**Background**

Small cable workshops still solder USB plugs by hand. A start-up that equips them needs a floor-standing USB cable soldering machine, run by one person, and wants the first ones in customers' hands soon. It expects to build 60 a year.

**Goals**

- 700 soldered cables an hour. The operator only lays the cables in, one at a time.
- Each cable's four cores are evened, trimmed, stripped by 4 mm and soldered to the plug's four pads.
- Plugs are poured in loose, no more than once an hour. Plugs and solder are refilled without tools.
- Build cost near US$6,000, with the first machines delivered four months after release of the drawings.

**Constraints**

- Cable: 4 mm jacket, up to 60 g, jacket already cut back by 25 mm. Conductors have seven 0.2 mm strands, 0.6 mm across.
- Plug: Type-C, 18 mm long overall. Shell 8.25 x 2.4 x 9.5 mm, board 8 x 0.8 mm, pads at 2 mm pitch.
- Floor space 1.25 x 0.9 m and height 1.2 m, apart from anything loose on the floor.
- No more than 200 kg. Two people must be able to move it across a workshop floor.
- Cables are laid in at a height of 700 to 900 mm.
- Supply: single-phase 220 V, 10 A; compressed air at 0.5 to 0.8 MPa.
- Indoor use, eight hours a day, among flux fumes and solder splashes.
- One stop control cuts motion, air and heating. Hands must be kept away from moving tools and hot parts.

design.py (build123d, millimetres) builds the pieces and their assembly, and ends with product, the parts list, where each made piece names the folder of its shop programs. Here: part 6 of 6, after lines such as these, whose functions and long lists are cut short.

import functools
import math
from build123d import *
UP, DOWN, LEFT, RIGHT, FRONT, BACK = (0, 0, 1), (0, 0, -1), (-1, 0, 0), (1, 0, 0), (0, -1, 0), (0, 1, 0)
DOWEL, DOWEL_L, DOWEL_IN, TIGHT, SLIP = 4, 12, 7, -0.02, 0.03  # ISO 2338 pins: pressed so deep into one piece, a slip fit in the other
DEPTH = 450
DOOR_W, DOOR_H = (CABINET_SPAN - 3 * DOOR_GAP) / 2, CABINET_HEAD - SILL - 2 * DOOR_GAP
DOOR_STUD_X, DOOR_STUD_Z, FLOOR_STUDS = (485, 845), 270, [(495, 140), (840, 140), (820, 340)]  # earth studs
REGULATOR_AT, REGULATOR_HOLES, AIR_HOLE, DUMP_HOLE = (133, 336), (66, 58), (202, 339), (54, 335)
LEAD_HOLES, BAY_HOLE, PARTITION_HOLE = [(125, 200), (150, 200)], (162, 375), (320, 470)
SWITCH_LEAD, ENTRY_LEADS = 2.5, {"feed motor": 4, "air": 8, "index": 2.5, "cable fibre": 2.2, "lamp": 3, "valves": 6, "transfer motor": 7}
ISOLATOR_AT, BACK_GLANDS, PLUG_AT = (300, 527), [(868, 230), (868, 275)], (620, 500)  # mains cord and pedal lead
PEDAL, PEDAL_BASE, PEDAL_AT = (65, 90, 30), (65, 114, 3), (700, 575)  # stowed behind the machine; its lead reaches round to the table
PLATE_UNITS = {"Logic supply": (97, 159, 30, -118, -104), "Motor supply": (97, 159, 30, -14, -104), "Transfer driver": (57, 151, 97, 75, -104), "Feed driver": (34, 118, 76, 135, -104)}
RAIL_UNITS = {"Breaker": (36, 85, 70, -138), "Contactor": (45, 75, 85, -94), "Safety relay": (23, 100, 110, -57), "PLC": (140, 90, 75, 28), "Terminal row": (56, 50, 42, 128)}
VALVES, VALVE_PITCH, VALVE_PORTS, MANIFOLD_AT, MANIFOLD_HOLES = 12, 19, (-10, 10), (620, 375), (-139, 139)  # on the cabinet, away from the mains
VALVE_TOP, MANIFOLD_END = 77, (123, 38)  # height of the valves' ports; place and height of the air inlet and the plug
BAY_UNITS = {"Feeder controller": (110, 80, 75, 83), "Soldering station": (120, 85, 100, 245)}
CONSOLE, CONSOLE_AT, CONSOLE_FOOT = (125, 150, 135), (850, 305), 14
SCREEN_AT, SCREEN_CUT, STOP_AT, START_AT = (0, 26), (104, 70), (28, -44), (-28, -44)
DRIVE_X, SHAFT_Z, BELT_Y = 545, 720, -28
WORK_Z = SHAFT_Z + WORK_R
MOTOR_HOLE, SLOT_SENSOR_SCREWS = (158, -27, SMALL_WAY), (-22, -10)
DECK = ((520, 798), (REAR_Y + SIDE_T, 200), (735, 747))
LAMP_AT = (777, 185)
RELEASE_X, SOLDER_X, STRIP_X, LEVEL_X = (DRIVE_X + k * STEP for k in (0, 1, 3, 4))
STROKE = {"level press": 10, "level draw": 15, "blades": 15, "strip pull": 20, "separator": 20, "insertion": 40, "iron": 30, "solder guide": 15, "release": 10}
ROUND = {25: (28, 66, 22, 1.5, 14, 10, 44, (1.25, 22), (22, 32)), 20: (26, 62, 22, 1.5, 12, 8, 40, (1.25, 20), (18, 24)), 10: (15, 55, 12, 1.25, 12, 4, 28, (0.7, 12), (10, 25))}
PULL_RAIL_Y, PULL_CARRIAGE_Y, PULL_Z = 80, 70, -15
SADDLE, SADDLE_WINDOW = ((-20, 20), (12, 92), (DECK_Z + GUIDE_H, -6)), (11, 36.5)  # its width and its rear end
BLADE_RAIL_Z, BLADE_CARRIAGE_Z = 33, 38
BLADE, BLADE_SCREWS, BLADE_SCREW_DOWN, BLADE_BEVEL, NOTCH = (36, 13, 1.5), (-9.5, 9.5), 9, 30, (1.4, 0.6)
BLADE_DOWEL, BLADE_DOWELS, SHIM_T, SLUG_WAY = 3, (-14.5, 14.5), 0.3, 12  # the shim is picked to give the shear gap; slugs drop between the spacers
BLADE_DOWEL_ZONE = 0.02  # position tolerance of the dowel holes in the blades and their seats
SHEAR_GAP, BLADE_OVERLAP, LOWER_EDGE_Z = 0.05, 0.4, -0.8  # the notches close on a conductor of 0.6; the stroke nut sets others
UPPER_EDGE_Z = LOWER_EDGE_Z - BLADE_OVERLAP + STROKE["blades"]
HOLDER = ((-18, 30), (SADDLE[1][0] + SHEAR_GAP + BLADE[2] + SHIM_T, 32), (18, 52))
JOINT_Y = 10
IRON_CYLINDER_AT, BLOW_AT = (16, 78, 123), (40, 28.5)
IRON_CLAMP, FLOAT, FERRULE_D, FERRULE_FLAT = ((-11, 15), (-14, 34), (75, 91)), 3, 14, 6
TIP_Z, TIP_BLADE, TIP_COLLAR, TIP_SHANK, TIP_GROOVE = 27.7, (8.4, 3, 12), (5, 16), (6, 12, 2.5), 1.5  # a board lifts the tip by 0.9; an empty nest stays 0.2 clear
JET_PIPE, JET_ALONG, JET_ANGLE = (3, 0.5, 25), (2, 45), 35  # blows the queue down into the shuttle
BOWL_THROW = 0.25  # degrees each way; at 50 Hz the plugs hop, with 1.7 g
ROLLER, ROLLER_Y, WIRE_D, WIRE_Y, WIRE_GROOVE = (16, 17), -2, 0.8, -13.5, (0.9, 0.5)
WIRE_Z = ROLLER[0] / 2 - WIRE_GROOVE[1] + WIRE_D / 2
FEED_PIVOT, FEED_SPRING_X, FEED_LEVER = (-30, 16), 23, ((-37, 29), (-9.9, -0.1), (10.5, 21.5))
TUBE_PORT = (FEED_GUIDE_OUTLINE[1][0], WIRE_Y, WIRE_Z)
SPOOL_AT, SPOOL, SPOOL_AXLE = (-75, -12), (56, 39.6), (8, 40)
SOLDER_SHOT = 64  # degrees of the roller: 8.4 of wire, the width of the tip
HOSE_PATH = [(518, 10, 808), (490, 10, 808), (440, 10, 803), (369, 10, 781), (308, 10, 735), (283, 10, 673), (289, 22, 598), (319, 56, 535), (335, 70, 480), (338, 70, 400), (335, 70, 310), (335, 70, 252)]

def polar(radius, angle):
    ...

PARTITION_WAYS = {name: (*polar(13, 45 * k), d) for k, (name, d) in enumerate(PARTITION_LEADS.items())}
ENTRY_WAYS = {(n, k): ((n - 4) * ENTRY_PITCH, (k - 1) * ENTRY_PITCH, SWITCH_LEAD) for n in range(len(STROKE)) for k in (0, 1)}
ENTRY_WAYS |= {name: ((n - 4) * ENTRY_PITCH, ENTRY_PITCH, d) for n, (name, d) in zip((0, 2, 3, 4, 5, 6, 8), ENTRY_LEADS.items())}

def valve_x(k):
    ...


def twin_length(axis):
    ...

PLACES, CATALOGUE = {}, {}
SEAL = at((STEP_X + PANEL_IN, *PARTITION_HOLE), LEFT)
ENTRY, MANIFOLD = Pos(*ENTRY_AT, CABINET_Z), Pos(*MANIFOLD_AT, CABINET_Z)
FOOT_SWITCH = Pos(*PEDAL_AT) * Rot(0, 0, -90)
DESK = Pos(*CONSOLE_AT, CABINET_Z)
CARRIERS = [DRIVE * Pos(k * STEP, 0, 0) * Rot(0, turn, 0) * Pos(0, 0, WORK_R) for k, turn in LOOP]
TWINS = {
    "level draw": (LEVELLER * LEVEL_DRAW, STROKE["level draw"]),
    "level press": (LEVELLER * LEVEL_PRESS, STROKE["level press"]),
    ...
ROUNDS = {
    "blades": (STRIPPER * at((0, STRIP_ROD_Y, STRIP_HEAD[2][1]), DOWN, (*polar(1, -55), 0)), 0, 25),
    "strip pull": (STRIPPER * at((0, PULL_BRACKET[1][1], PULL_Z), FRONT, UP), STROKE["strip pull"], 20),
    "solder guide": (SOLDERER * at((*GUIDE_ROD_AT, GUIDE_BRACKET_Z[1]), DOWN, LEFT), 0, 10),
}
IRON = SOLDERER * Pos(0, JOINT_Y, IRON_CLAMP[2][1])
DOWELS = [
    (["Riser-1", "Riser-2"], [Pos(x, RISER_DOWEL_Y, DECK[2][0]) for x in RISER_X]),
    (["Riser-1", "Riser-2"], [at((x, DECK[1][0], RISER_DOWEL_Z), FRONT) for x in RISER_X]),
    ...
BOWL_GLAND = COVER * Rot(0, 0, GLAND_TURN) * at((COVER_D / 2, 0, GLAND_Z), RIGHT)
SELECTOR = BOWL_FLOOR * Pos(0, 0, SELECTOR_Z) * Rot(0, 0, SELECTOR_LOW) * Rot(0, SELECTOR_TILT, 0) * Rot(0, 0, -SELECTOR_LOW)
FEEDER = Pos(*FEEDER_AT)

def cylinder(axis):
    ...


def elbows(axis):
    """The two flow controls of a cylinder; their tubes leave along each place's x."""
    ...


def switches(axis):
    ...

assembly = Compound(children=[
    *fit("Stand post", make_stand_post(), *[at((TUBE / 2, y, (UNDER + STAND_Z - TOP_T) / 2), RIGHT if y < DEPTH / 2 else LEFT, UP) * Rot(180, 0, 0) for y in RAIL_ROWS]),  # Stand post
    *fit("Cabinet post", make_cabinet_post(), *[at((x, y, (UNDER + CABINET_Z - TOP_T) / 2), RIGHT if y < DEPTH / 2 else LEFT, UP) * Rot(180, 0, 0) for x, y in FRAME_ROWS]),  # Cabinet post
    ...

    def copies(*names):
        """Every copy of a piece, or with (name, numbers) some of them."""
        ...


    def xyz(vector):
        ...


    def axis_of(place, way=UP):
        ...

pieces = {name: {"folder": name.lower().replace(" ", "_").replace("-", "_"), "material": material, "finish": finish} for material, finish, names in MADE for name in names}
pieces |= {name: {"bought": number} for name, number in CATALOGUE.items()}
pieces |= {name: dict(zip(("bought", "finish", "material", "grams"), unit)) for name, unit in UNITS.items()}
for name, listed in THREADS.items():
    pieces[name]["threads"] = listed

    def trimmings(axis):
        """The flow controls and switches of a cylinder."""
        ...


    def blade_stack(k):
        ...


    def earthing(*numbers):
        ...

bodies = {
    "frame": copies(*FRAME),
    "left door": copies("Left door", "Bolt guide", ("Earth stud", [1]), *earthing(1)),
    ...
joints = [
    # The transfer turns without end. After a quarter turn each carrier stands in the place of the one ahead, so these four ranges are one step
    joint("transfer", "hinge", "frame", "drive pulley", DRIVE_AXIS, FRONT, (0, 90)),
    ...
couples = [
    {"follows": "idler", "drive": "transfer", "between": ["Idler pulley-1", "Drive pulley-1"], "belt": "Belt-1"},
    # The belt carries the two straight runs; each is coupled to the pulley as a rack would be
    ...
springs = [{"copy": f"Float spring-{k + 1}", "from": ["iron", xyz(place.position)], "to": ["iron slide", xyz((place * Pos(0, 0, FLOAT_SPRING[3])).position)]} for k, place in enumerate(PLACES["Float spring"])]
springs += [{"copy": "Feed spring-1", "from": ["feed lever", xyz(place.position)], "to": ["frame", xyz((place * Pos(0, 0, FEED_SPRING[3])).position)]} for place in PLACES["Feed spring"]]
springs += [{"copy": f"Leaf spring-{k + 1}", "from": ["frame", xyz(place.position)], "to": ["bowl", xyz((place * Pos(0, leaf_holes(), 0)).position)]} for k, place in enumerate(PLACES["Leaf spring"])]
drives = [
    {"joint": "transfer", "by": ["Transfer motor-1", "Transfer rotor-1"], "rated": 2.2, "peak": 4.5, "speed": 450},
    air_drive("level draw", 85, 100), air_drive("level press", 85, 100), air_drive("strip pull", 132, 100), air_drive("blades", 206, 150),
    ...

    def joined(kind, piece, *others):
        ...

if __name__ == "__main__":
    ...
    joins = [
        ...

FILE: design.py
        *[[copy, piece, "press"] for copy, piece in zip(copies("Dowel"), [piece for pair, _ in DOWELS for piece in pair])],
        *joined("press", "Saddle-1", ("Blade dowel", (1, 2))), *joined("press", "Blade holder-1", ("Blade dowel", (3, 4))),
        *joined("press", "Guide block-1", "Guide pin", "Locating pin"),
        *joined("glue", "Iron column-1", "Blow pipe"),
        *joined("glue", "Drive cover-1", "Rating plate"),
        *joined("rests", "Base plate-1", "Scrap cup"),
        *joined("clamp", "Hose-1", "Hose clip", "Dross tube"),
        *[[copy, f"{wall}-1", "press"] for copy, wall in zip(copies("Grommet", "Large grommet", "Cable seal"), (
            "Stand back", "Stand back", "Partition", "Stand top", "Stand top", "Front plate", "Rear plate", "Stand top", "Bay back", "Cabinet top", "Partition"))],
    ]

    # ------------------------------------------------------------ Order of assembly
    def put(way, travel, *names):
        """One step for each piece, all from one side."""
        return [{"put": copies(name), "from": list(way), "travel": travel} for name in names]

    def together(way, travel, *names):
        return [{"put": copies(*names), "from": list(way), "travel": travel}]

    def singly(steps):
        return [{**step, "put": [copy]} for step in steps for copy in step["put"]]

    def along(travel, *names, way=UP):
        """Each copy comes along its own axis, as a screw does."""
        steps = []
        for name in names:
            sides = {}
            for copy in copies(name):
                piece, k = copy.rsplit("-", 1)
                sides.setdefault(tuple(axis_of(PLACES[piece][int(k) - 1], way)), []).append(copy)
            steps += [{"put": some, "from": list(side), "travel": travel} for side, some in sides.items()]
        return steps

    def aside(steps, shift, *names):
        return [{**step, "aside": {copy: list(shift) for copy in copies(*names)}} for step in steps]

    def group(name, way, travel, *steps):
        return [{"group": name, "steps": [step for some in steps for step in some]}, {"put": [f"@{name}"], "from": list(way), "travel": travel}]

    def led(steps, *moves):
        """The last of the steps comes by several straight moves, given from its place outward."""
        return [*steps[:-1], {"put": steps[-1]["put"], "path": [list(move) for move in moves]}]

    def fitted_cylinder(axis):
        """With its flow controls and switches."""
        name, (controls, sensors) = axis.capitalize(), trimmings(axis)
        if axis in TWINS:
            return [*together(UP, 50, f"{name} cylinder", f"{name} table"), *along(10, controls)]
        return [*together(UP, 50, f"{name} cylinder", f"{name} rod", sensors), *along(10, controls)]

    def cylinder_screw(axis):
        k = list(TWINS).index(axis)
        return along(30, ("Cylinder screw", (2 * k + 1, 2 * k + 2)))

    def bearing(k, way):
        return together(way, 70, ("Bearing outer", [k]), ("Bearing inner", [k]))

    def guide(k, way, run, at_rest):
        """A rail is screwed down with its carriage run to one end, then to the other."""
        carriage, first = ("Guide carriage", [k]), 3 * k - 2
        return [
            *together(way, 20, ("Guide rail", [k]), carriage),
            *aside(along(15, ("Guide screw", (first, first + 1))), xyz(Vector(run) * (21 - at_rest)), carriage),
            *aside(along(15, ("Guide screw", [first + 2])), xyz(Vector(run) * (-17 - at_rest)), carriage)]

    order = [
        # The frame is welded and coated, then gets its castors and feet.
        *put(UP, 20, "Foot plate"), *put(UP, 50, "Stand post", "Cabinet post"),
        *put(UP, 520, ("Stand rail", (1, 3)), ("Door rail", [1]), ("Back rail", [1]), ("Cross rail", (1, 3, 5)), "Cabinet floor", "Runner plate", "Stand back", "Shelf", "Stand side", "Partition", "Cabinet side", "Cabinet back"),
        *put(UP, 200, ("Stand rail", (2, 4)), ("Cross rail", [2]), "Stand top", ("Door rail", [2]), ("Back rail", [2]), ("Cross rail", (4, 6)), "Cabinet top", "Bay hood", "Bay front", "Bay back"), *along(10, ("Earth stud", (3, 4, 5))),
        *[step for k in range(1, 5) for step in together(DOWN, 30, *[(f"Castor {part}", [k]) for part in ("plate", "fork", "brake", "wheel", "tread")])], *singly(along(12, "Castor screw")),
        *[step for k in range(1, 5) for step in group(f"foot {k}", DOWN, 50, together(UP, 10, ("Foot stud", [k]), ("Foot pad", [k])), put(UP, 60, ("Foot nut", [k])))],
        # Controls
        *along(10, ("Grommet", range(1, 6)), "Large grommet", "Cable seal", "Entry plate", *earthing(3, 4, 5)), *along(25, "Entry plate screw"), *along(12, ("Cable gland", (1, 2)), ("Gland nut", (1, 2))),
        *put(UP, 10, "Mains plug", "Valve manifold"), *along(14, "Manifold screw"), *together(UP, 10, "Pedal base", "Pedal"),
        *put(FRONT, 30, "Standoff"), *along(14, "Standoff screw"),
        *group("backplate", FRONT, 420, put(FRONT, 10, "Backplate", *PLATE_UNITS, "Top-hat rail"), along(14, "Unit screw", ("Earth washer", [6]), ("Earth lug", [6]), "Earth screw", "Top-hat screw"), put(FRONT, 20, *RAIL_UNITS)),
        *along(14, "Backplate screw"), *put(BACK, 60, "Regulator"), *along(10, "Regulator screw"),
        *put(LEFT, 50, "Isolator body"), *put(RIGHT, 20, "Isolator knob"), *along(15, "Isolator screw"),
        # The transfer is built on the bench, on its rear plate.
        *group("transfer", UP, 200,
            put(FRONT, 10, "Rear plate", ("Cross block", [1])), along(25, ("Rear cross screw", (1, 2))), along(10, ("Grommet", [7]), ("Dowel", (5, 6))),
            group("bed", BACK, 40, put(UP, 30, "Base plate", "Riser"), along(35, "Riser screw"), along(10, ("Dowel", (1, 2)), ("Dowel", (3, 4)))), along(25, "Wall screw"),
            put(FRONT, 20, ("Carrier rail", [2])), along(25, ("Rail screw", (4, 5, 6))),
            group("loop", FRONT, 120,
                put(FRONT, 10, "Belt"), along(10, "Clamp bar", way=DOWN),
                group("drive shaft", FRONT, 90, put(FRONT, 10, "Drive shaft"), along(10, ("Parallel key", [1])), put(FRONT, 110, "Drive pulley"), along(15, "Pulley set screw"), bearing(1, FRONT), bearing(2, BACK)),
                group("idler", FRONT, 90, put(FRONT, 10, "Idler pulley"), put(FRONT, 100, "Idler axle"), bearing(3, FRONT), bearing(4, BACK), along(60, "Idler sleeve")),
                along(10, "Carrier"), along(30, "Belt screw"), put(BACK, 10, "Core comb"), put(FRONT, 10, "Cable clip"), along(10, "Comb screw", "Clip screw"),
                put(FRONT, 40, "Index disc"), along(12, "Disc screw")),
            put(FRONT, 80, ("Cross block", [2])),
            group("index sensor", LEFT, 20, put(FRONT, 10, ("Cross block", [3])), put(RIGHT, 10, "Slot sensor"), along(12, "Sensor screw")), along(25, ("Rear cross screw", range(3, 7))),
            group("front plate", FRONT, 70, put(FRONT, 20, "Front plate", "Table arm"), along(25, "Arm screw"), put(BACK, 20, ("Carrier rail", [1])), along(25, ("Rail screw", (1, 2, 3))), along(10, ("Grommet", [6]))),
            along(25, "Front cross screw"), along(15, "Axle block"), along(25, "Axle screw"),
            *[group(f"jack {k}", way, 20, along(10, ("Jack bolt", [k])), put(LEFT, 70, ("Jack nut", [k]), ("Jack block", [k]))) for k, way in ((1, FRONT), (2, BACK))], along(25, "Jack screw"),
            along(5, ("Parallel key", [2])), put(FRONT, 70, "Coupling", "Motor housing"),
            group("transfer motor", FRONT, 50, together(FRONT, 10, "Transfer motor", "Transfer rotor", "Motor end cap"), along(10, ("Parallel key", [3]))), along(90, "Motor screw"),
            group("release", BACK, 30, fitted_cylinder("release"), put(UP, 10, "Lifter"), along(15, "Lifter screw")), cylinder_screw("release"),
            put(UP, 30, "Anvil"), along(35, "Anvil screw"),
            group("separator", RIGHT, 30, fitted_cylinder("separator"), put(UP, 10, "Shuttle"), along(16, "Shuttle screw")), cylinder_screw("separator"),
            group("leveller", UP, 130,
                fitted_cylinder("level draw"), put(FRONT, 10, "Level plate"), along(15, "Level plate screw"),
                group("level press", FRONT, 20, fitted_cylinder("level press"), put(UP, 10, "Level arm"), along(15, "Level arm screw"), put(FRONT, 10, "Finger plate"), along(10, "Finger screw")), cylinder_screw("level press")),
            cylinder_screw("level draw")),
        *along(30, "Base bolt"), *led(put(DOWN, 15, "Base nut"), (0, 0, -70), (0, -260, 0)), *put(UP, 40, "Scrap cup"), *along(10, ("Reed switch", (1, 2, 5, 6, 11, 12))),
        *led(put(UP, 10, ("Reed switch", (3, 4))), (0, -3.2, 0), (40, 0, 0), (0, 0, 100)),
        # What is screwed from below goes on the deck first, then the stations follow from left to right.
        *group("deck", UP, 150,
            put(UP, 10, "Deck", "Pull bracket", "Gallows", "Dross bracket"), group("iron column", UP, 10, put(UP, 10, "Iron column"), along(10, ("Dowel", (7, 8)), "Blow fitting")),
            group("chute", UP, 10,
                put(UP, 10, "Chute foot"), put(FRONT, 10, "Chute back"), along(15, "Chute screw"), put(FRONT, 30, "Chute floor", "Chute gate", "Chute cheek", "Sensor fork"),
                led(group("chute cover", UP, 10, put(UP, 10, "Chute cover", "Chute lug"), along(10, ("Jet pipe", [1]))), (0, 0, 14), (0, 40, 0)), along(10, "Lug screw"), along(12, ("Fibre head", (1, 2)))),
            along(25, "Small foot screw", "Foot screw", "Column screw")),
        *along(25, "Deck screw"), *put(UP, 15, "Nest"), *along(35, "Nest screw"), *put(LEFT, 20, "Dross tube"), *along(12, "Tube set screw"),
        *put(FRONT, 12, "Blow pipe"),
        *group("insertion", BACK, 50, fitted_cylinder("insertion"), put(FRONT, 10, "Pusher block"), along(20, "Pusher block screw"), put(UP, 10, "Pusher blade"), along(10, "Pusher screw")), *cylinder_screw("insertion"),
        *group("iron", UP, 100,
            fitted_cylinder("iron"), put(DOWN, 10, "Iron arm"), along(15, "Iron arm screw"), put(DOWN, 20, "Float spring"),
            group("iron clamp", DOWN, 20, put(UP, 10, "Iron clamp"), put(UP, 20, "Float bush")), along(45, "Float pin"),
            group("float stop", UP, 25, put(UP, 10, "Float stop"), put(DOWN, 25, "Float nut")),
            together(UP, 70, "Iron heater", "Iron handle"), along(15, "Iron set screw"), put(DOWN, 15, "Iron tip"), along(10, "Tip set screw")),
        *cylinder_screw("iron"), *singly(along(10, ("Reed switch", range(7, 11)))),
        *group("solder guide", FRONT, 130,
            put(UP, 10, "Guide bracket"), put(UP, 15, "Guide bush"), group("guide cylinder", UP, 40, fitted_cylinder("solder guide")), put(DOWN, 15, "Rod nut"),
            group("guide block", DOWN, 50, put(UP, 10, "Guide block"), put(UP, 45, "Guide pin", "Locating pin"), put(BACK, 10, "Presser", "Needle holder"), along(10, "Presser screw", "Needle screw"), along(40, ("Solder needle", [1])))),
        *along(30, "Bracket screw"),
        *guide(1, UP, BACK, PULL_CARRIAGE_Y - PULL_RAIL_Y),
        *group("saddle", UP, 100,
            put(UP, 10, "Saddle", ("Dowel", (9, 10)), "Strip column"), along(30, "Strip column screw"), along(12, "Pull joint"),
            put(FRONT, 15, *blade_stack(1)), guide(2, FRONT, UP, BLADE_CARRIAGE_Z - BLADE_RAIL_Z),
            put(FRONT, 20, "Blade holder"), along(25, "Holder screw"), along(12, "Blade joint"), put(FRONT, 15, "Blade shim", *blade_stack(2)),
            put(UP, 20, "Strip head"), along(25, "Head screw"), group("blades", UP, 40, fitted_cylinder("blades"), put(DOWN, 20, "Blade lock nut")), along(45, "Stop screw", "Stop nut")),
        *along(25, "Saddle screw"), *group("strip pull", BACK, 50, fitted_cylinder("strip pull"), put(FRONT, 20, "Pull lock nut")),
        *put(FRONT, 15, "Entry rail"), *along(15, "Entry screw"),
        *group("tie bar", FRONT, 30, put(UP, 10, "Tie bar"), put(DOWN, 10, "Hanger"), along(20, ("Bar screw", (1, 2))), put(FRONT, 10, "Hold-down rail"), along(15, "Hold-down screw")),
        *along(20, ("Bar screw", [3]), "Bar end screw"), *together(UP, 15, "Lamp neck", "Lamp head"), *put(UP, 20, "Table"), *along(20, "Table screw"), *along(12, ("Fibre head", [3])),
        *group("console", UP, 20, put(UP, 10, "Console hood", "Console side"), put(UP, 60, "Touch screen", "Stop button", "Reset button"), put(DOWN, 50, "Screen clamp", "Button ring")), *along(10, "Console screw"),

        # Feeders
        *group("solder feeder", UP, 30,
            put(UP, 10, "Feeder bracket"), together(BACK, 30, "Feed motor", "Feed rotor"), along(10, "Feed motor screw"), put(FRONT, 25, "Feed roller"), along(10, "Roller set screw"),
            put(FRONT, 15, "Feed lever"), along(20, "Lever pivot", "Idler washer"), together(FRONT, 10, "Feed idler inner", "Feed idler outer"), along(20, "Idler screw"),
            put(UP, 10, "Feed spring", "Feed guide"), along(15, "Feed guide screw"), along(12, "Spool axle", "Spool screw", "Pivot nut"), along(40, ("Solder needle", [2]))),
        *along(12, "Feeder screw"), *led(put(DOWN, 8, "Feeder nut"), (0, 0, -50), (0, -120, 0)),
        *put(FRONT, 120, *BAY_UNITS), *along(80, "Bay screw"), *put(FRONT, 10, "Bay bezel"), *along(10, "Bezel screw"),
        *group("bowl drive", UP, 50,
            put(UP, 10, "Bowl base", "Magnet", ("Spring block", range(1, 6))), along(40, "Magnet screw", ("Block bolt", range(1, 6))),
            group("carrier disc", UP, 30, put(UP, 10, "Carrier disc"), put(DOWN, 10, "Armature", ("Spring block", range(6, 11))), along(40, "Armature screw", ("Block bolt", range(6, 11)))),
            along(30, "Leaf spring", "Leaf spacer", way=LEFT), along(22, "Leaf bolt"), put(DOWN, 15, "Buffer"), put(DOWN, 10, "Feeder plate"), along(22, "Buffer screw"),
            group("drive cover", UP, 140, put(UP, 10, "Drive cover"), along(10, ("Cable gland", [3]), ("Gland nut", [3])), along(5, "Rating plate", way=RIGHT)), along(10, "Cover screw"),
            put(DOWN, 15, "Feeder post"), put(DOWN, 200, ("Post nut", range(1, 5)), ("Post nut", range(5, 9)))),
        *put(DOWN, 80, ("Post nut", range(9, 13))),
        *group("bowl", UP, 30,
            put(UP, 20, "Bowl neck", "Bowl hub", "Bowl floor", "Bowl dome", "Bowl wall", "Tray wall", "Tray end"), put(UP, 100, "Track", "Wiper", "Selector", "Selector kerb"),
            put(UP, 60, "Selector roof"), along(10, ("Jet pipe", [2])),
            put(FRONT, 80, "Outlet stay"), along(100, "Outlet track", "Outlet cover", way=RIGHT), along(10, "Outlet screw"),
            led(put(UP, 8, "Slim fibre head"), axis_of(SELECTOR, (0, 0, 8)), (0, 0, 60))),  # once the bowl is welded and coated
        *along(65, "Bowl bolt"), *put(LEFT, 30, "Hose clip"), {"put": ["Hose-1"], "in_place": "threaded"}, *along(45, "Solder spool"), *along(12, "Thumb screw"),
        # Drawer and doors
        *group("drawer", FRONT, 380,
            put(UP, 10, "Drawer tray"), put(BACK, 10, "Drawer back"), put(FRONT, 30, "Drawer front", "Handle"), along(40, "Handle screw"),
            *[together(way, 10, ("Slide channel", [k]), ("Slide runner", [k])) for k, way in ((1, LEFT), (2, RIGHT))], along(10, "Runner screw")),
        *along(60, "Channel screw"), *along(12, "Rivet nut", "Catch nut", "Door catch", "Catch screw", "Door washer"),
        *group("right door", FRONT, 30, put(FRONT, 10, "Right door"), along(10, ("Earth stud", [2]), *earthing(2)), together(FRONT, 30, "Lock body", "Lock button", "Lock handle"), along(8, "Lock screw"), put(BACK, 10, "Lock cam"), along(10, "Cam screw")),
        *[{"put": [f"Door pivot-{k}"], "path": [[0, 0, rise], [0, 60, 0], [-DOOR_W * 1.5, 0, 0], [0, -100, 0]]} for k, rise in ((2, 60), (3, -60))],
        *group("left door", FRONT, 30, put(FRONT, 10, "Left door"), together(BACK, 25, "Bolt guide", "Door bolt"), along(10, ("Earth stud", [1]), *earthing(1))),
        # The right door is swung open for the last two pivots; here it is moved aside
        *aside([{"put": [f"Door pivot-{k}"], "path": [[0, 0, rise], [0, 60, 0], [DOOR_W * 1.5, 0, 0], [0, -100, 0]]} for k, rise in ((1, 60), (4, -60))], (0, -DOOR_W, 0), "Right door", ("Earth stud", [2]), *earthing(2)),
    ]

    # ------------------------------------------------------------ Cables and tubes
    def run(d, *corners, finish="black rubber", on="frame", fast=1):
        """Straights and bends of four diameters through the corners. Its first points ride on a moving body; a free span follows."""
        points = [Vector(corner) for corner in corners]
        ways = [(b - a).normalized() for a, b in zip(points, points[1:])]
        through = [(points[0], ways[0])]
        for point, before, after in zip(points[1:], ways, ways[1:]):
            lead = max(4 * d * math.tan(math.radians(before.get_angle(after)) / 2), 2 * d)
            through += [(point - before * lead, before), (point + after * lead, after)]
        through.append((points[-1], ways[-1]))
        if on != "frame":
            del through[fast : fast + 3]
        return {"d": d, "finish": finish, "through": [[on if k < fast else "frame", xyz(point), xyz(way)] for k, (point, way) in enumerate(through)]}

    def stub(place, start, way, length):
        return [(place * Pos(Vector(start) + Vector(way) * s)).position for s in (0, length)]

    def terminal(name, side, k, out=285):
        """Ends on terminal k of a unit's upper (1) or lower (-1) strip, coming from the front."""
        wide, high, deep = (PLATE_UNITS | RAIL_UNITS)[name][:3]
        point = (PLACES[name][0] * Pos((k - (wide // 10 - 1) / 2) * 9, side * (high / 2 - 6), deep - 12)).position
        return [(point.X, out, point.Z), point]

    def link(d, first, second, out=285, finish="light grey rubber"):
        return run(d, *terminal(*first, out)[::-1], *terminal(*second, out), finish=finish)

    def down_to(way, z, *ends):
        """Down through its own membrane of the entry plate."""
        x, y, _ = (ENTRY * Pos(*ENTRY_WAYS[way][:2])).position
        return [(x, y, z), (x, y, 555), *ends]

    def to_valve(k, port, z):
        point = (MANIFOLD * Pos(valve_x(k), VALVE_PORTS[port], VALVE_TOP)).position
        return [(point.X, point.Y, z), point]

    def through_stand(way):
        """Under the stand's top and through its own hole in the partition's seal."""
        return stub(SEAL, (*PARTITION_WAYS[way][:2], 32), DOWN, 100)

    # axis: valve, the body that carries the cylinder, the corners of its two tubes and those of its two switch leads
    LOOMS = {
        "release": (2, "frame", [(530, 150, 690), (545, 260, 730)], [(555, 120, 660), (560, 240, 660)]),
        "insertion": (3, "frame", [(580, 275, 805)], [(610, 300, 730)]),
        "solder guide": (4, "frame", [(605, -48, 882), (690, -40, 880), (690, 130, 850), (625, 250, 825)], [(612, -42, 876), (684, -36, 874), (684, 130, 845)]),
        "iron": (5, "frame", [(672, 135, 865), (645, 240, 835)], [(570, 44, 980), (570, 125, 950), (668, 145, 858)]),
        "separator": (7, "frame", [(668, 150, 684), (660, 235, 705), (654, 320, 735)], [(652, 120, 680), (648, 225, 680)]),
        "strip pull": (8, "frame", [(700, 290, 795)], [(712, 250, 769)]),
        "blades": (9, "stripper", [(700, -22, 882), (697, 70, 855), (700, 160, 835)], [(704, 85, 876), (704, 170, 825)]),
        "level draw": (10, "frame", [(850, 214, 735), (735, 214, 735)], [(815, 212, 700), (745, 212, 700)]),
        "level press": (11, "leveller slide", [(872, 130, 690), (865, 216, 680), (760, 216, 680), (745, 300, 730)], [(828, 100, 655), (828, 212, 660), (758, 212, 660)]),
    }

    def switch_lead(axis, place):
        if axis in ROUNDS:
            return stub(place, (-ROUND[ROUNDS[axis][2]][0] / 2 - 4.2, 0, 0), LEFT, 18)
        if axis in ("separator", "iron"):
            return stub(place, (0, 0, 3.5), UP, 16)
        reach = twin_length(axis) + (cylinder(axis).inverse() * place).position.Z
        return stub(place, (0, -9, 1.75), FRONT, reach + 20)  # along its groove

    cables = []
    for n, (axis, (valve, body, tube_way, lead_way)) in enumerate(LOOMS.items()):
        for k in (0, 1):
            tube = [*stub(elbows(axis)[k], (16, 0, 9), RIGHT, 26), *[Vector(corner) + (2.5 * k, 0, 4.5 * k) for corner in tube_way]]
            lead = [*switch_lead(axis, switches(axis)[k]), *[Vector(corner) + (1.5 * k, 0, 3 * k) for corner in lead_way]]
            cables.append(run(4, *tube, *to_valve(valve, 1 - k, tube[-1].Z), on=body))
            cables.append(run(SWITCH_LEAD, *lead, *down_to((n, k), max(lead[-1].Z - 40, 660), *terminal("PLC", 1, (2 * n + k) * 0.55, 330)), on=body, fast=3))

    # Air: 0.5 to 0.8 MPa through the regulator and its dump valve to the manifold on the cabinet, in one unbroken tube. Valves: nine cylinders, the blow pipe, the chute's jet, the bowl's jet.
    # 220 V 50 Hz, 10 A: plug, isolator, breaker. The breaker feeds the logic supply and the contactor.
    # Earth: from the cord's earth core at the isolator to the terminal row, and from there to the backplate and the frame.
    # Each door has its own earth strap; the bowl's drive and the iron's tip are earthed through their leads.
    # 220 V behind the contactor: motor supply (160 W), feeder controller and its magnet (200 W), soldering station and its iron (24 V, 150 W).
    # 48 V, 3.3 A from the motor supply: transfer driver to the transfer motor (4.2 A a phase), feed driver to the feed motor (1.5 A a phase).
    # 24 V, 6.5 A from the logic supply through the terminal row: PLC, touch screen, safety relay, lamp, and the valves behind the relay.
    # PLC inputs: 18 reed switches, slot sensor (index), fibre sensors (chute full, pads up, cable present), pressure switch, pedal.
    # PLC outputs: 12 valves, step and direction to both drivers, and the feeder controller's run input, which is off while the chute is full.
    # Stop: both contacts of the stop button open the safety relay, which drops the contactor, the valves and the dump valve. The reset button closes it again. No axis has a brake.
    # Start: the belt makes one step for each press of the pedal, and only while it is held. The cable sensor tells the stations which carriers are loaded, and starts nothing.
    HOLE_X, HOLE_Z = DRIVE_X + MOTOR_HOLE[0], SHAFT_Z + MOTOR_HOLE[1]
    EARTHS = [stub(lug, (0, 18, 2.5), BACK, 16) for lug in PLACES["Earth lug"]]
    AIR_INLET, VALVE_PLUG = (stub(MANIFOLD, (side * MANIFOLD_END[0], 0, MANIFOLD_END[1]), UP, 75) for side in (-1, 1))
    CHUTE_BLOW, BOWL_BLOW = (stub(pipe, (0, 0, JET_PIPE[2]), UP, 20) for pipe in PLACES["Jet pipe"])
    (MAINS_X, MAINS_Z), (_, PEDAL_Z) = BACK_GLANDS

    def fibre_way(k, way):
        """From the chute and the bowl, down behind the feeder plate and through the stand's top."""
        corners = [(290, 150, 850), (185, 312, 845), (185, 312, 664), (215, 235, 655), (*LEAD_HOLES[1], 545), (*LEAD_HOLES[1], 480)]
        return [*[Vector(corner) + (*polar(2, 120 * k), 0) for corner in corners], *through_stand(way), (560, 290 + 5 * k, 480), *terminal("PLC", 1, 11.6 + 0.35 * k, 290 + 5 * k)]

    cables += [
        run(8, (AIR_HOLE[0], DEPTH - 24.5, AIR_HOLE[1]), (AIR_HOLE[0], 365, AIR_HOLE[1]), (265, 335, 372), (365, PARTITION_HOLE[0], AIR_HOLE[1]), (470, PARTITION_HOLE[0], AIR_HOLE[1]), (470, 370, 420), (480, 370, 545),
            *down_to("air", AIR_INLET[1].Z)[::-1], *AIR_INLET[::-1]),
        run(4, *stub(PLACES["Blow fitting"][0], (0, 0, 14), UP, 60), *to_valve(6, 0, WORK_Z + BLOW_AT[1])),
        run(4, *CHUTE_BLOW, (455, 130, 860), (500, 270, 790), *to_valve(1, 0, 770)),
        run(4, *BOWL_BLOW, (180, 4, 938), (270, 12, 945), (305, 95, 945), (325, 140, 860), (430, 270, 790), *to_valve(0, 0, 770), on="bowl", fast=3),
        run(7, (PLUG_AT[0] + 44, PLUG_AT[1], 15), (780, PLUG_AT[1], 4), (MAINS_X, 505, 40), (MAINS_X, 505, MAINS_Z), (MAINS_X, 365, MAINS_Z), (895, ISOLATOR_AT[0], 420), (895, ISOLATOR_AT[0], 505)),
        run(7, *stub(FOOT_SWITCH, (0, PEDAL[1] / 2 + 8, 10), BACK, 40), (850, PEDAL_AT[1], 4), (850, 690, 4), (560, 690, 4), (560, 760, 4), (880, 760, 4), (880, 530, 4), (MAINS_X, 530, PEDAL_Z), (MAINS_X, 385, PEDAL_Z),
            (830, 270, 320), *terminal("PLC", -1, 11, 270)),
        run(6, (871.5, *ISOLATOR_AT), (830, *ISOLATOR_AT), (780, 275, 500), *terminal("Breaker", 1, 1, 275)),
        run(3, (871.5, ISOLATOR_AT[0] + 16, ISOLATOR_AT[1] - 12), (835, ISOLATOR_AT[0] + 16, ISOLATOR_AT[1] - 12), *terminal("Terminal row", 1, 4, 335), finish="green rubber"),
        link(5, ("Breaker", -1, 0), ("Logic supply", 1, 4)), link(4, ("Breaker", -1, 2), ("Contactor", 1, 0)), link(5, ("Contactor", -1, 0), ("Motor supply", 1, 1)),
        link(4, ("Logic supply", 1, 7), ("Terminal row", -1, 0), 270), link(3, ("Terminal row", -1, 1), ("PLC", -1, 13)), link(3, ("Terminal row", -1, 2), ("Safety relay", -1, 1), 278),
        link(3, ("Safety relay", -1, 0), ("Contactor", -1, 2)), link(3, ("Safety relay", 1, 1), ("PLC", -1, 0)),
        link(4, ("Motor supply", 1, 6), ("Transfer driver", -1, 0)), link(4, ("Motor supply", 1, 8), ("Feed driver", -1, 0), 278),
        link(4, ("PLC", -1, 8), ("Transfer driver", 1, 0), 295), link(4, ("PLC", -1, 10), ("Feed driver", 1, 0), 295),
        run(6, *VALVE_PLUG, *down_to("valves", 715, *terminal("PLC", -1, 5, 260)), finish="light grey rubber"),
        run(3, *EARTHS[5], (830, 340, 370), *terminal("Terminal row", -1, 4, 340), finish="green rubber"),
        run(3, *EARTHS[4], (830, 250, 260), *terminal("Terminal row", -1, 3, 250), finish="green rubber"),
        *[run(3, *EARTHS[k], (x, 70, 250), (x, 90, 190), *EARTHS[k + 2][::-1], finish="green rubber", on=door) for k, (x, door) in enumerate(zip(DOOR_STUD_X, ("left door", "right door")))],
        run(6, (138, 380, 560), (164, 380, 560), (164, 380, 472), *through_stand("feeder mains"), (500, 265, 420), *terminal("Contactor", -1, 1, 265)),
        run(4, (138, 373, 572), (155, 373, 572), (155, 373, 455), *through_stand("feeder run"), (530, 280, 430), *terminal("PLC", -1, 2, 280), finish="light grey rubber"),
        run(6, (185, 366, 580), (159, 366, 580), (159, 366, 481), *through_stand("station mains"), (510, 255, 420), *terminal("Contactor", -1, 3, 255)),
        run(4, (109, 440, 388), (109, 460, 440), (BAY_HOLE[0], 475, 605), (BAY_HOLE[0], 390, 605), (BAY_HOLE[0], 390, 464), *through_stand("pressure switch"), (540, 300, 470), *terminal("PLC", 1, 10.2, 300), finish="white rubber"),
        run(4, (97, 441, 373), (DUMP_HOLE[0], 441, 373), (DUMP_HOLE[0], 441, DUMP_HOLE[1]), (DUMP_HOLE[0], 388, DUMP_HOLE[1]), (50, 396, 448), (130, 345, 452), *through_stand("dump valve"), (540, 262, 450), *terminal("Safety relay", 1, 0.25, 262)),
        run(6, *stub(BOWL_GLAND, (0, 0, -80), UP, 125), (86, 4, 685), (112, 56, 630), (*LEAD_HOLES[0], 560), (*LEAD_HOLES[0], 470), (168, 358, 465), (168, 358, 535), (138, 358, 535)),
        run(7, (588, -190, 712), (620, -190, 712), (665, -150, 668), (HOLE_X - 1.5, -112, HOLE_Z), (HOLE_X - 1.5, 230, HOLE_Z), *down_to("transfer motor", HOLE_Z, (750, 270, 490), *terminal("Transfer driver", 1, 3, 270))),
        run(4, (333, 435, 695), (420, 435, 695), (455, 320, 680), *down_to("feed motor", 670, (700, 262, 500), *terminal("Feed driver", 1, 2, 262))),
        run(2.5, (886, -33, SHAFT_Z), (886, -2, SHAFT_Z), (905, -8, 689), (HOLE_X + 3.6, -8, HOLE_Z - 1.4), (HOLE_X + 3.6, 230, HOLE_Z - 1.4), *down_to("index", 675, *terminal("PLC", 1, 10.9, 330))),
        run(3, (*LAMP_AT, DECK[2][1] - 10), (*LAMP_AT, 712), (*LAMP_AT[:1], 250, 712), *down_to("lamp", 690, *terminal("Terminal row", 1, 0, 335))),
        run(4, *stub(DESK, (*SCREEN_AT, CONSOLE[2] - 30), DOWN, 30), (850, 312, 640), (850, 312, 570), (830, 270, 520), *terminal("PLC", -1, 12, 300)),
        run(4, *stub(DESK, (*STOP_AT, CONSOLE[2] - 45), DOWN, 25), (856, 299, 640), (856, 299, 565), (820, 255, 520), *terminal("Safety relay", 1, 0, 255)),
        run(3, *stub(DESK, (*START_AT, CONSOLE[2] - 45), DOWN, 25), (844, 299, 640), (844, 299, 565), (810, 248, 520), *terminal("Safety relay", 1, 0.5, 248)),
        run(2.2, *stub(PLACES["Fibre head"][0], (0, 0, 7), UP, 24), *fibre_way(0, "lower fibre")),
        run(2.2, *stub(PLACES["Fibre head"][1], (0, 0, 7), UP, 12), (372, 80, 928), (325, 90, 865), *fibre_way(1, "upper fibre"), finish="light grey rubber"),
        run(2.2, *stub(PLACES["Slim fibre head"][0], (0, 0, 7), UP, 12), (175, 42, 955), (230, 50, 950), (275, 62, 948), (298, 95, 935), (315, 110, 870), *fibre_way(2, "pad fibre"), on="bowl", fast=5),
        run(2.2, *stub(PLACES["Fibre head"][2], (0, 0, 7), UP, 15), (760, -102, 752), (HOLE_X + 3.6, -102, HOLE_Z + 1.4), (HOLE_X + 3.6, 225, HOLE_Z + 1.4), *down_to("cable fibre", 682, *terminal("PLC", 1, 13, 330))),
        run(5, *stub(IRON, (0, 0, 128), UP, 24), (590, 50, 1027), (578, 50, 930), (565, 130, 880), (540, 240, 720), (400, 260, 650), (370, 300, 545), (225, 300, 535), (225, 352.5, 535), on="iron", fast=3),
        run(3, *stub(PLACES["Solder needle"][0], (0, 0, 8), UP, 18), (679, 10, 865), (679, 60, 875), (679, 140, 850), (540, 300, 770), *stub(PLACES["Solder needle"][1], (0, 0, 8), UP, 56)[::-1], finish="white plastic", on="solder guide", fast=3),
        run(WIRE_D, *[(FEEDER * Pos(x, WIRE_Y, z)).position for x, z in ((SPOOL_AT[0], 11), (FEED_LEVER[0][0], WIRE_Z), (TUBE_PORT[0] + 3, WIRE_Z))], finish="steel"),
    ]

    def dowel_holes(y, z, face, size):
        """The blades' two dowel holes, placed closely enough for a spare blade to go on."""
        holes = [xyz((x, y, z)) for x in BLADE_DOWELS]
        return {"general": "ISO 2768-mK", "datums": [xyz(face), *holes], "features": [{"at": hole, "size": size, "position": BLADE_DOWEL_ZONE} for hole in holes]}

    tolerances = {name: dowel_holes(-BLADE_SCREW_DOWN, BLADE[2] / 2, (0, -BLADE_SCREW_DOWN, 0), "H9") for name in ("Trim blade", "Strip blade")}
    for name, front, z in (("Saddle", SADDLE[1][0], LOWER_EDGE_Z - BLADE_SCREW_DOWN), ("Blade holder", HOLDER[1][0], UPPER_EDGE_Z + BLADE_SCREW_DOWN)):
        tolerances[name] = dowel_holes(front + DOWEL_IN / 2, z, (BLADE_DOWELS[1] + BLADE_DOWEL, front, z), "H7")

    product = {
        "name": "USB cable soldering machine",
        "yearly": 60,
        "pieces": pieces,
        "bodies": bodies,
        "joins": joins,
        "joints": joints,
        "stops": [{"joint": "iron float", "at": FLOAT, "between": ["Iron clamp-1", "Float stop-1"]}],
        "couples": couples,
        "springs": springs,
        "drives": drives,
        "tolerances": tolerances,
        "tools": [{"on": "Iron tip-1", "at": [SOLDER_X, JOINT_Y, WORK_Z + TIP_Z], "payload_kg": 0.05}, {"on": "Carrier-1", "at": xyz(CARRIERS[0].position), "payload_kg": 0.06}],
        "cables": cables,
        "order": order,
        "show": [
            {"move": {"transfer": 90, "bowl": BOWL_THROW}, "seconds": 0.9},
            {"move": {"separator": STROKE["separator"], "level press": STROKE["level press"], "blades": STROKE["blades"], "bowl": -BOWL_THROW}, "seconds": 0.6},
            {"move": {"insertion": STROKE["insertion"], "level draw": STROKE["level draw"], "strip pull": STROKE["strip pull"], "bowl": BOWL_THROW}, "seconds": 0.6},
            {"move": {"solder guide": STROKE["solder guide"], "bowl": -BOWL_THROW}, "seconds": 0.5},
            {"move": {"solder feed": SOLDER_SHOT, "blades": 0, "level press": 0, "bowl": BOWL_THROW}, "seconds": 0.5},
            {"move": {"iron": STROKE["iron"], "bowl": -BOWL_THROW}, "seconds": 0.7},
            {"move": {"iron": 0, "strip pull": 0, "level draw": 0, "bowl": BOWL_THROW}, "seconds": 0.7},
            {"move": {"solder guide": 0, "insertion": 0, "release": STROKE["release"], "bowl": -BOWL_THROW}, "seconds": 0.7},
            {"move": {"release": 0, "separator": 0, "bowl": 0}, "seconds": 0.6},
        ],
        "spec": {
            "grams": 165000, "volts": 220, "watts": 700, "hot": {"Iron tip-1": 380, "Iron heater-1": 380, "Iron handle-1": 45},
            "flows": [
                {"of": "air", "bar": 5, "in": xyz((PLACES["Blow fitting"][0] * Pos(0, 0, 12)).position), "out": [SOLDER_X + BLOW_AT[0] - 24, JOINT_Y, WORK_Z + BLOW_AT[1]], "bore": 2},
                {"of": "air", "bar": 0, "in": xyz((PLACES["Dross tube"][0] * Pos(0, 0, 3)).position), "out": xyz(Vector(HOSE_PATH[-1]) + (0, 0, 3)), "bore": 20},
            ],
        },
    }
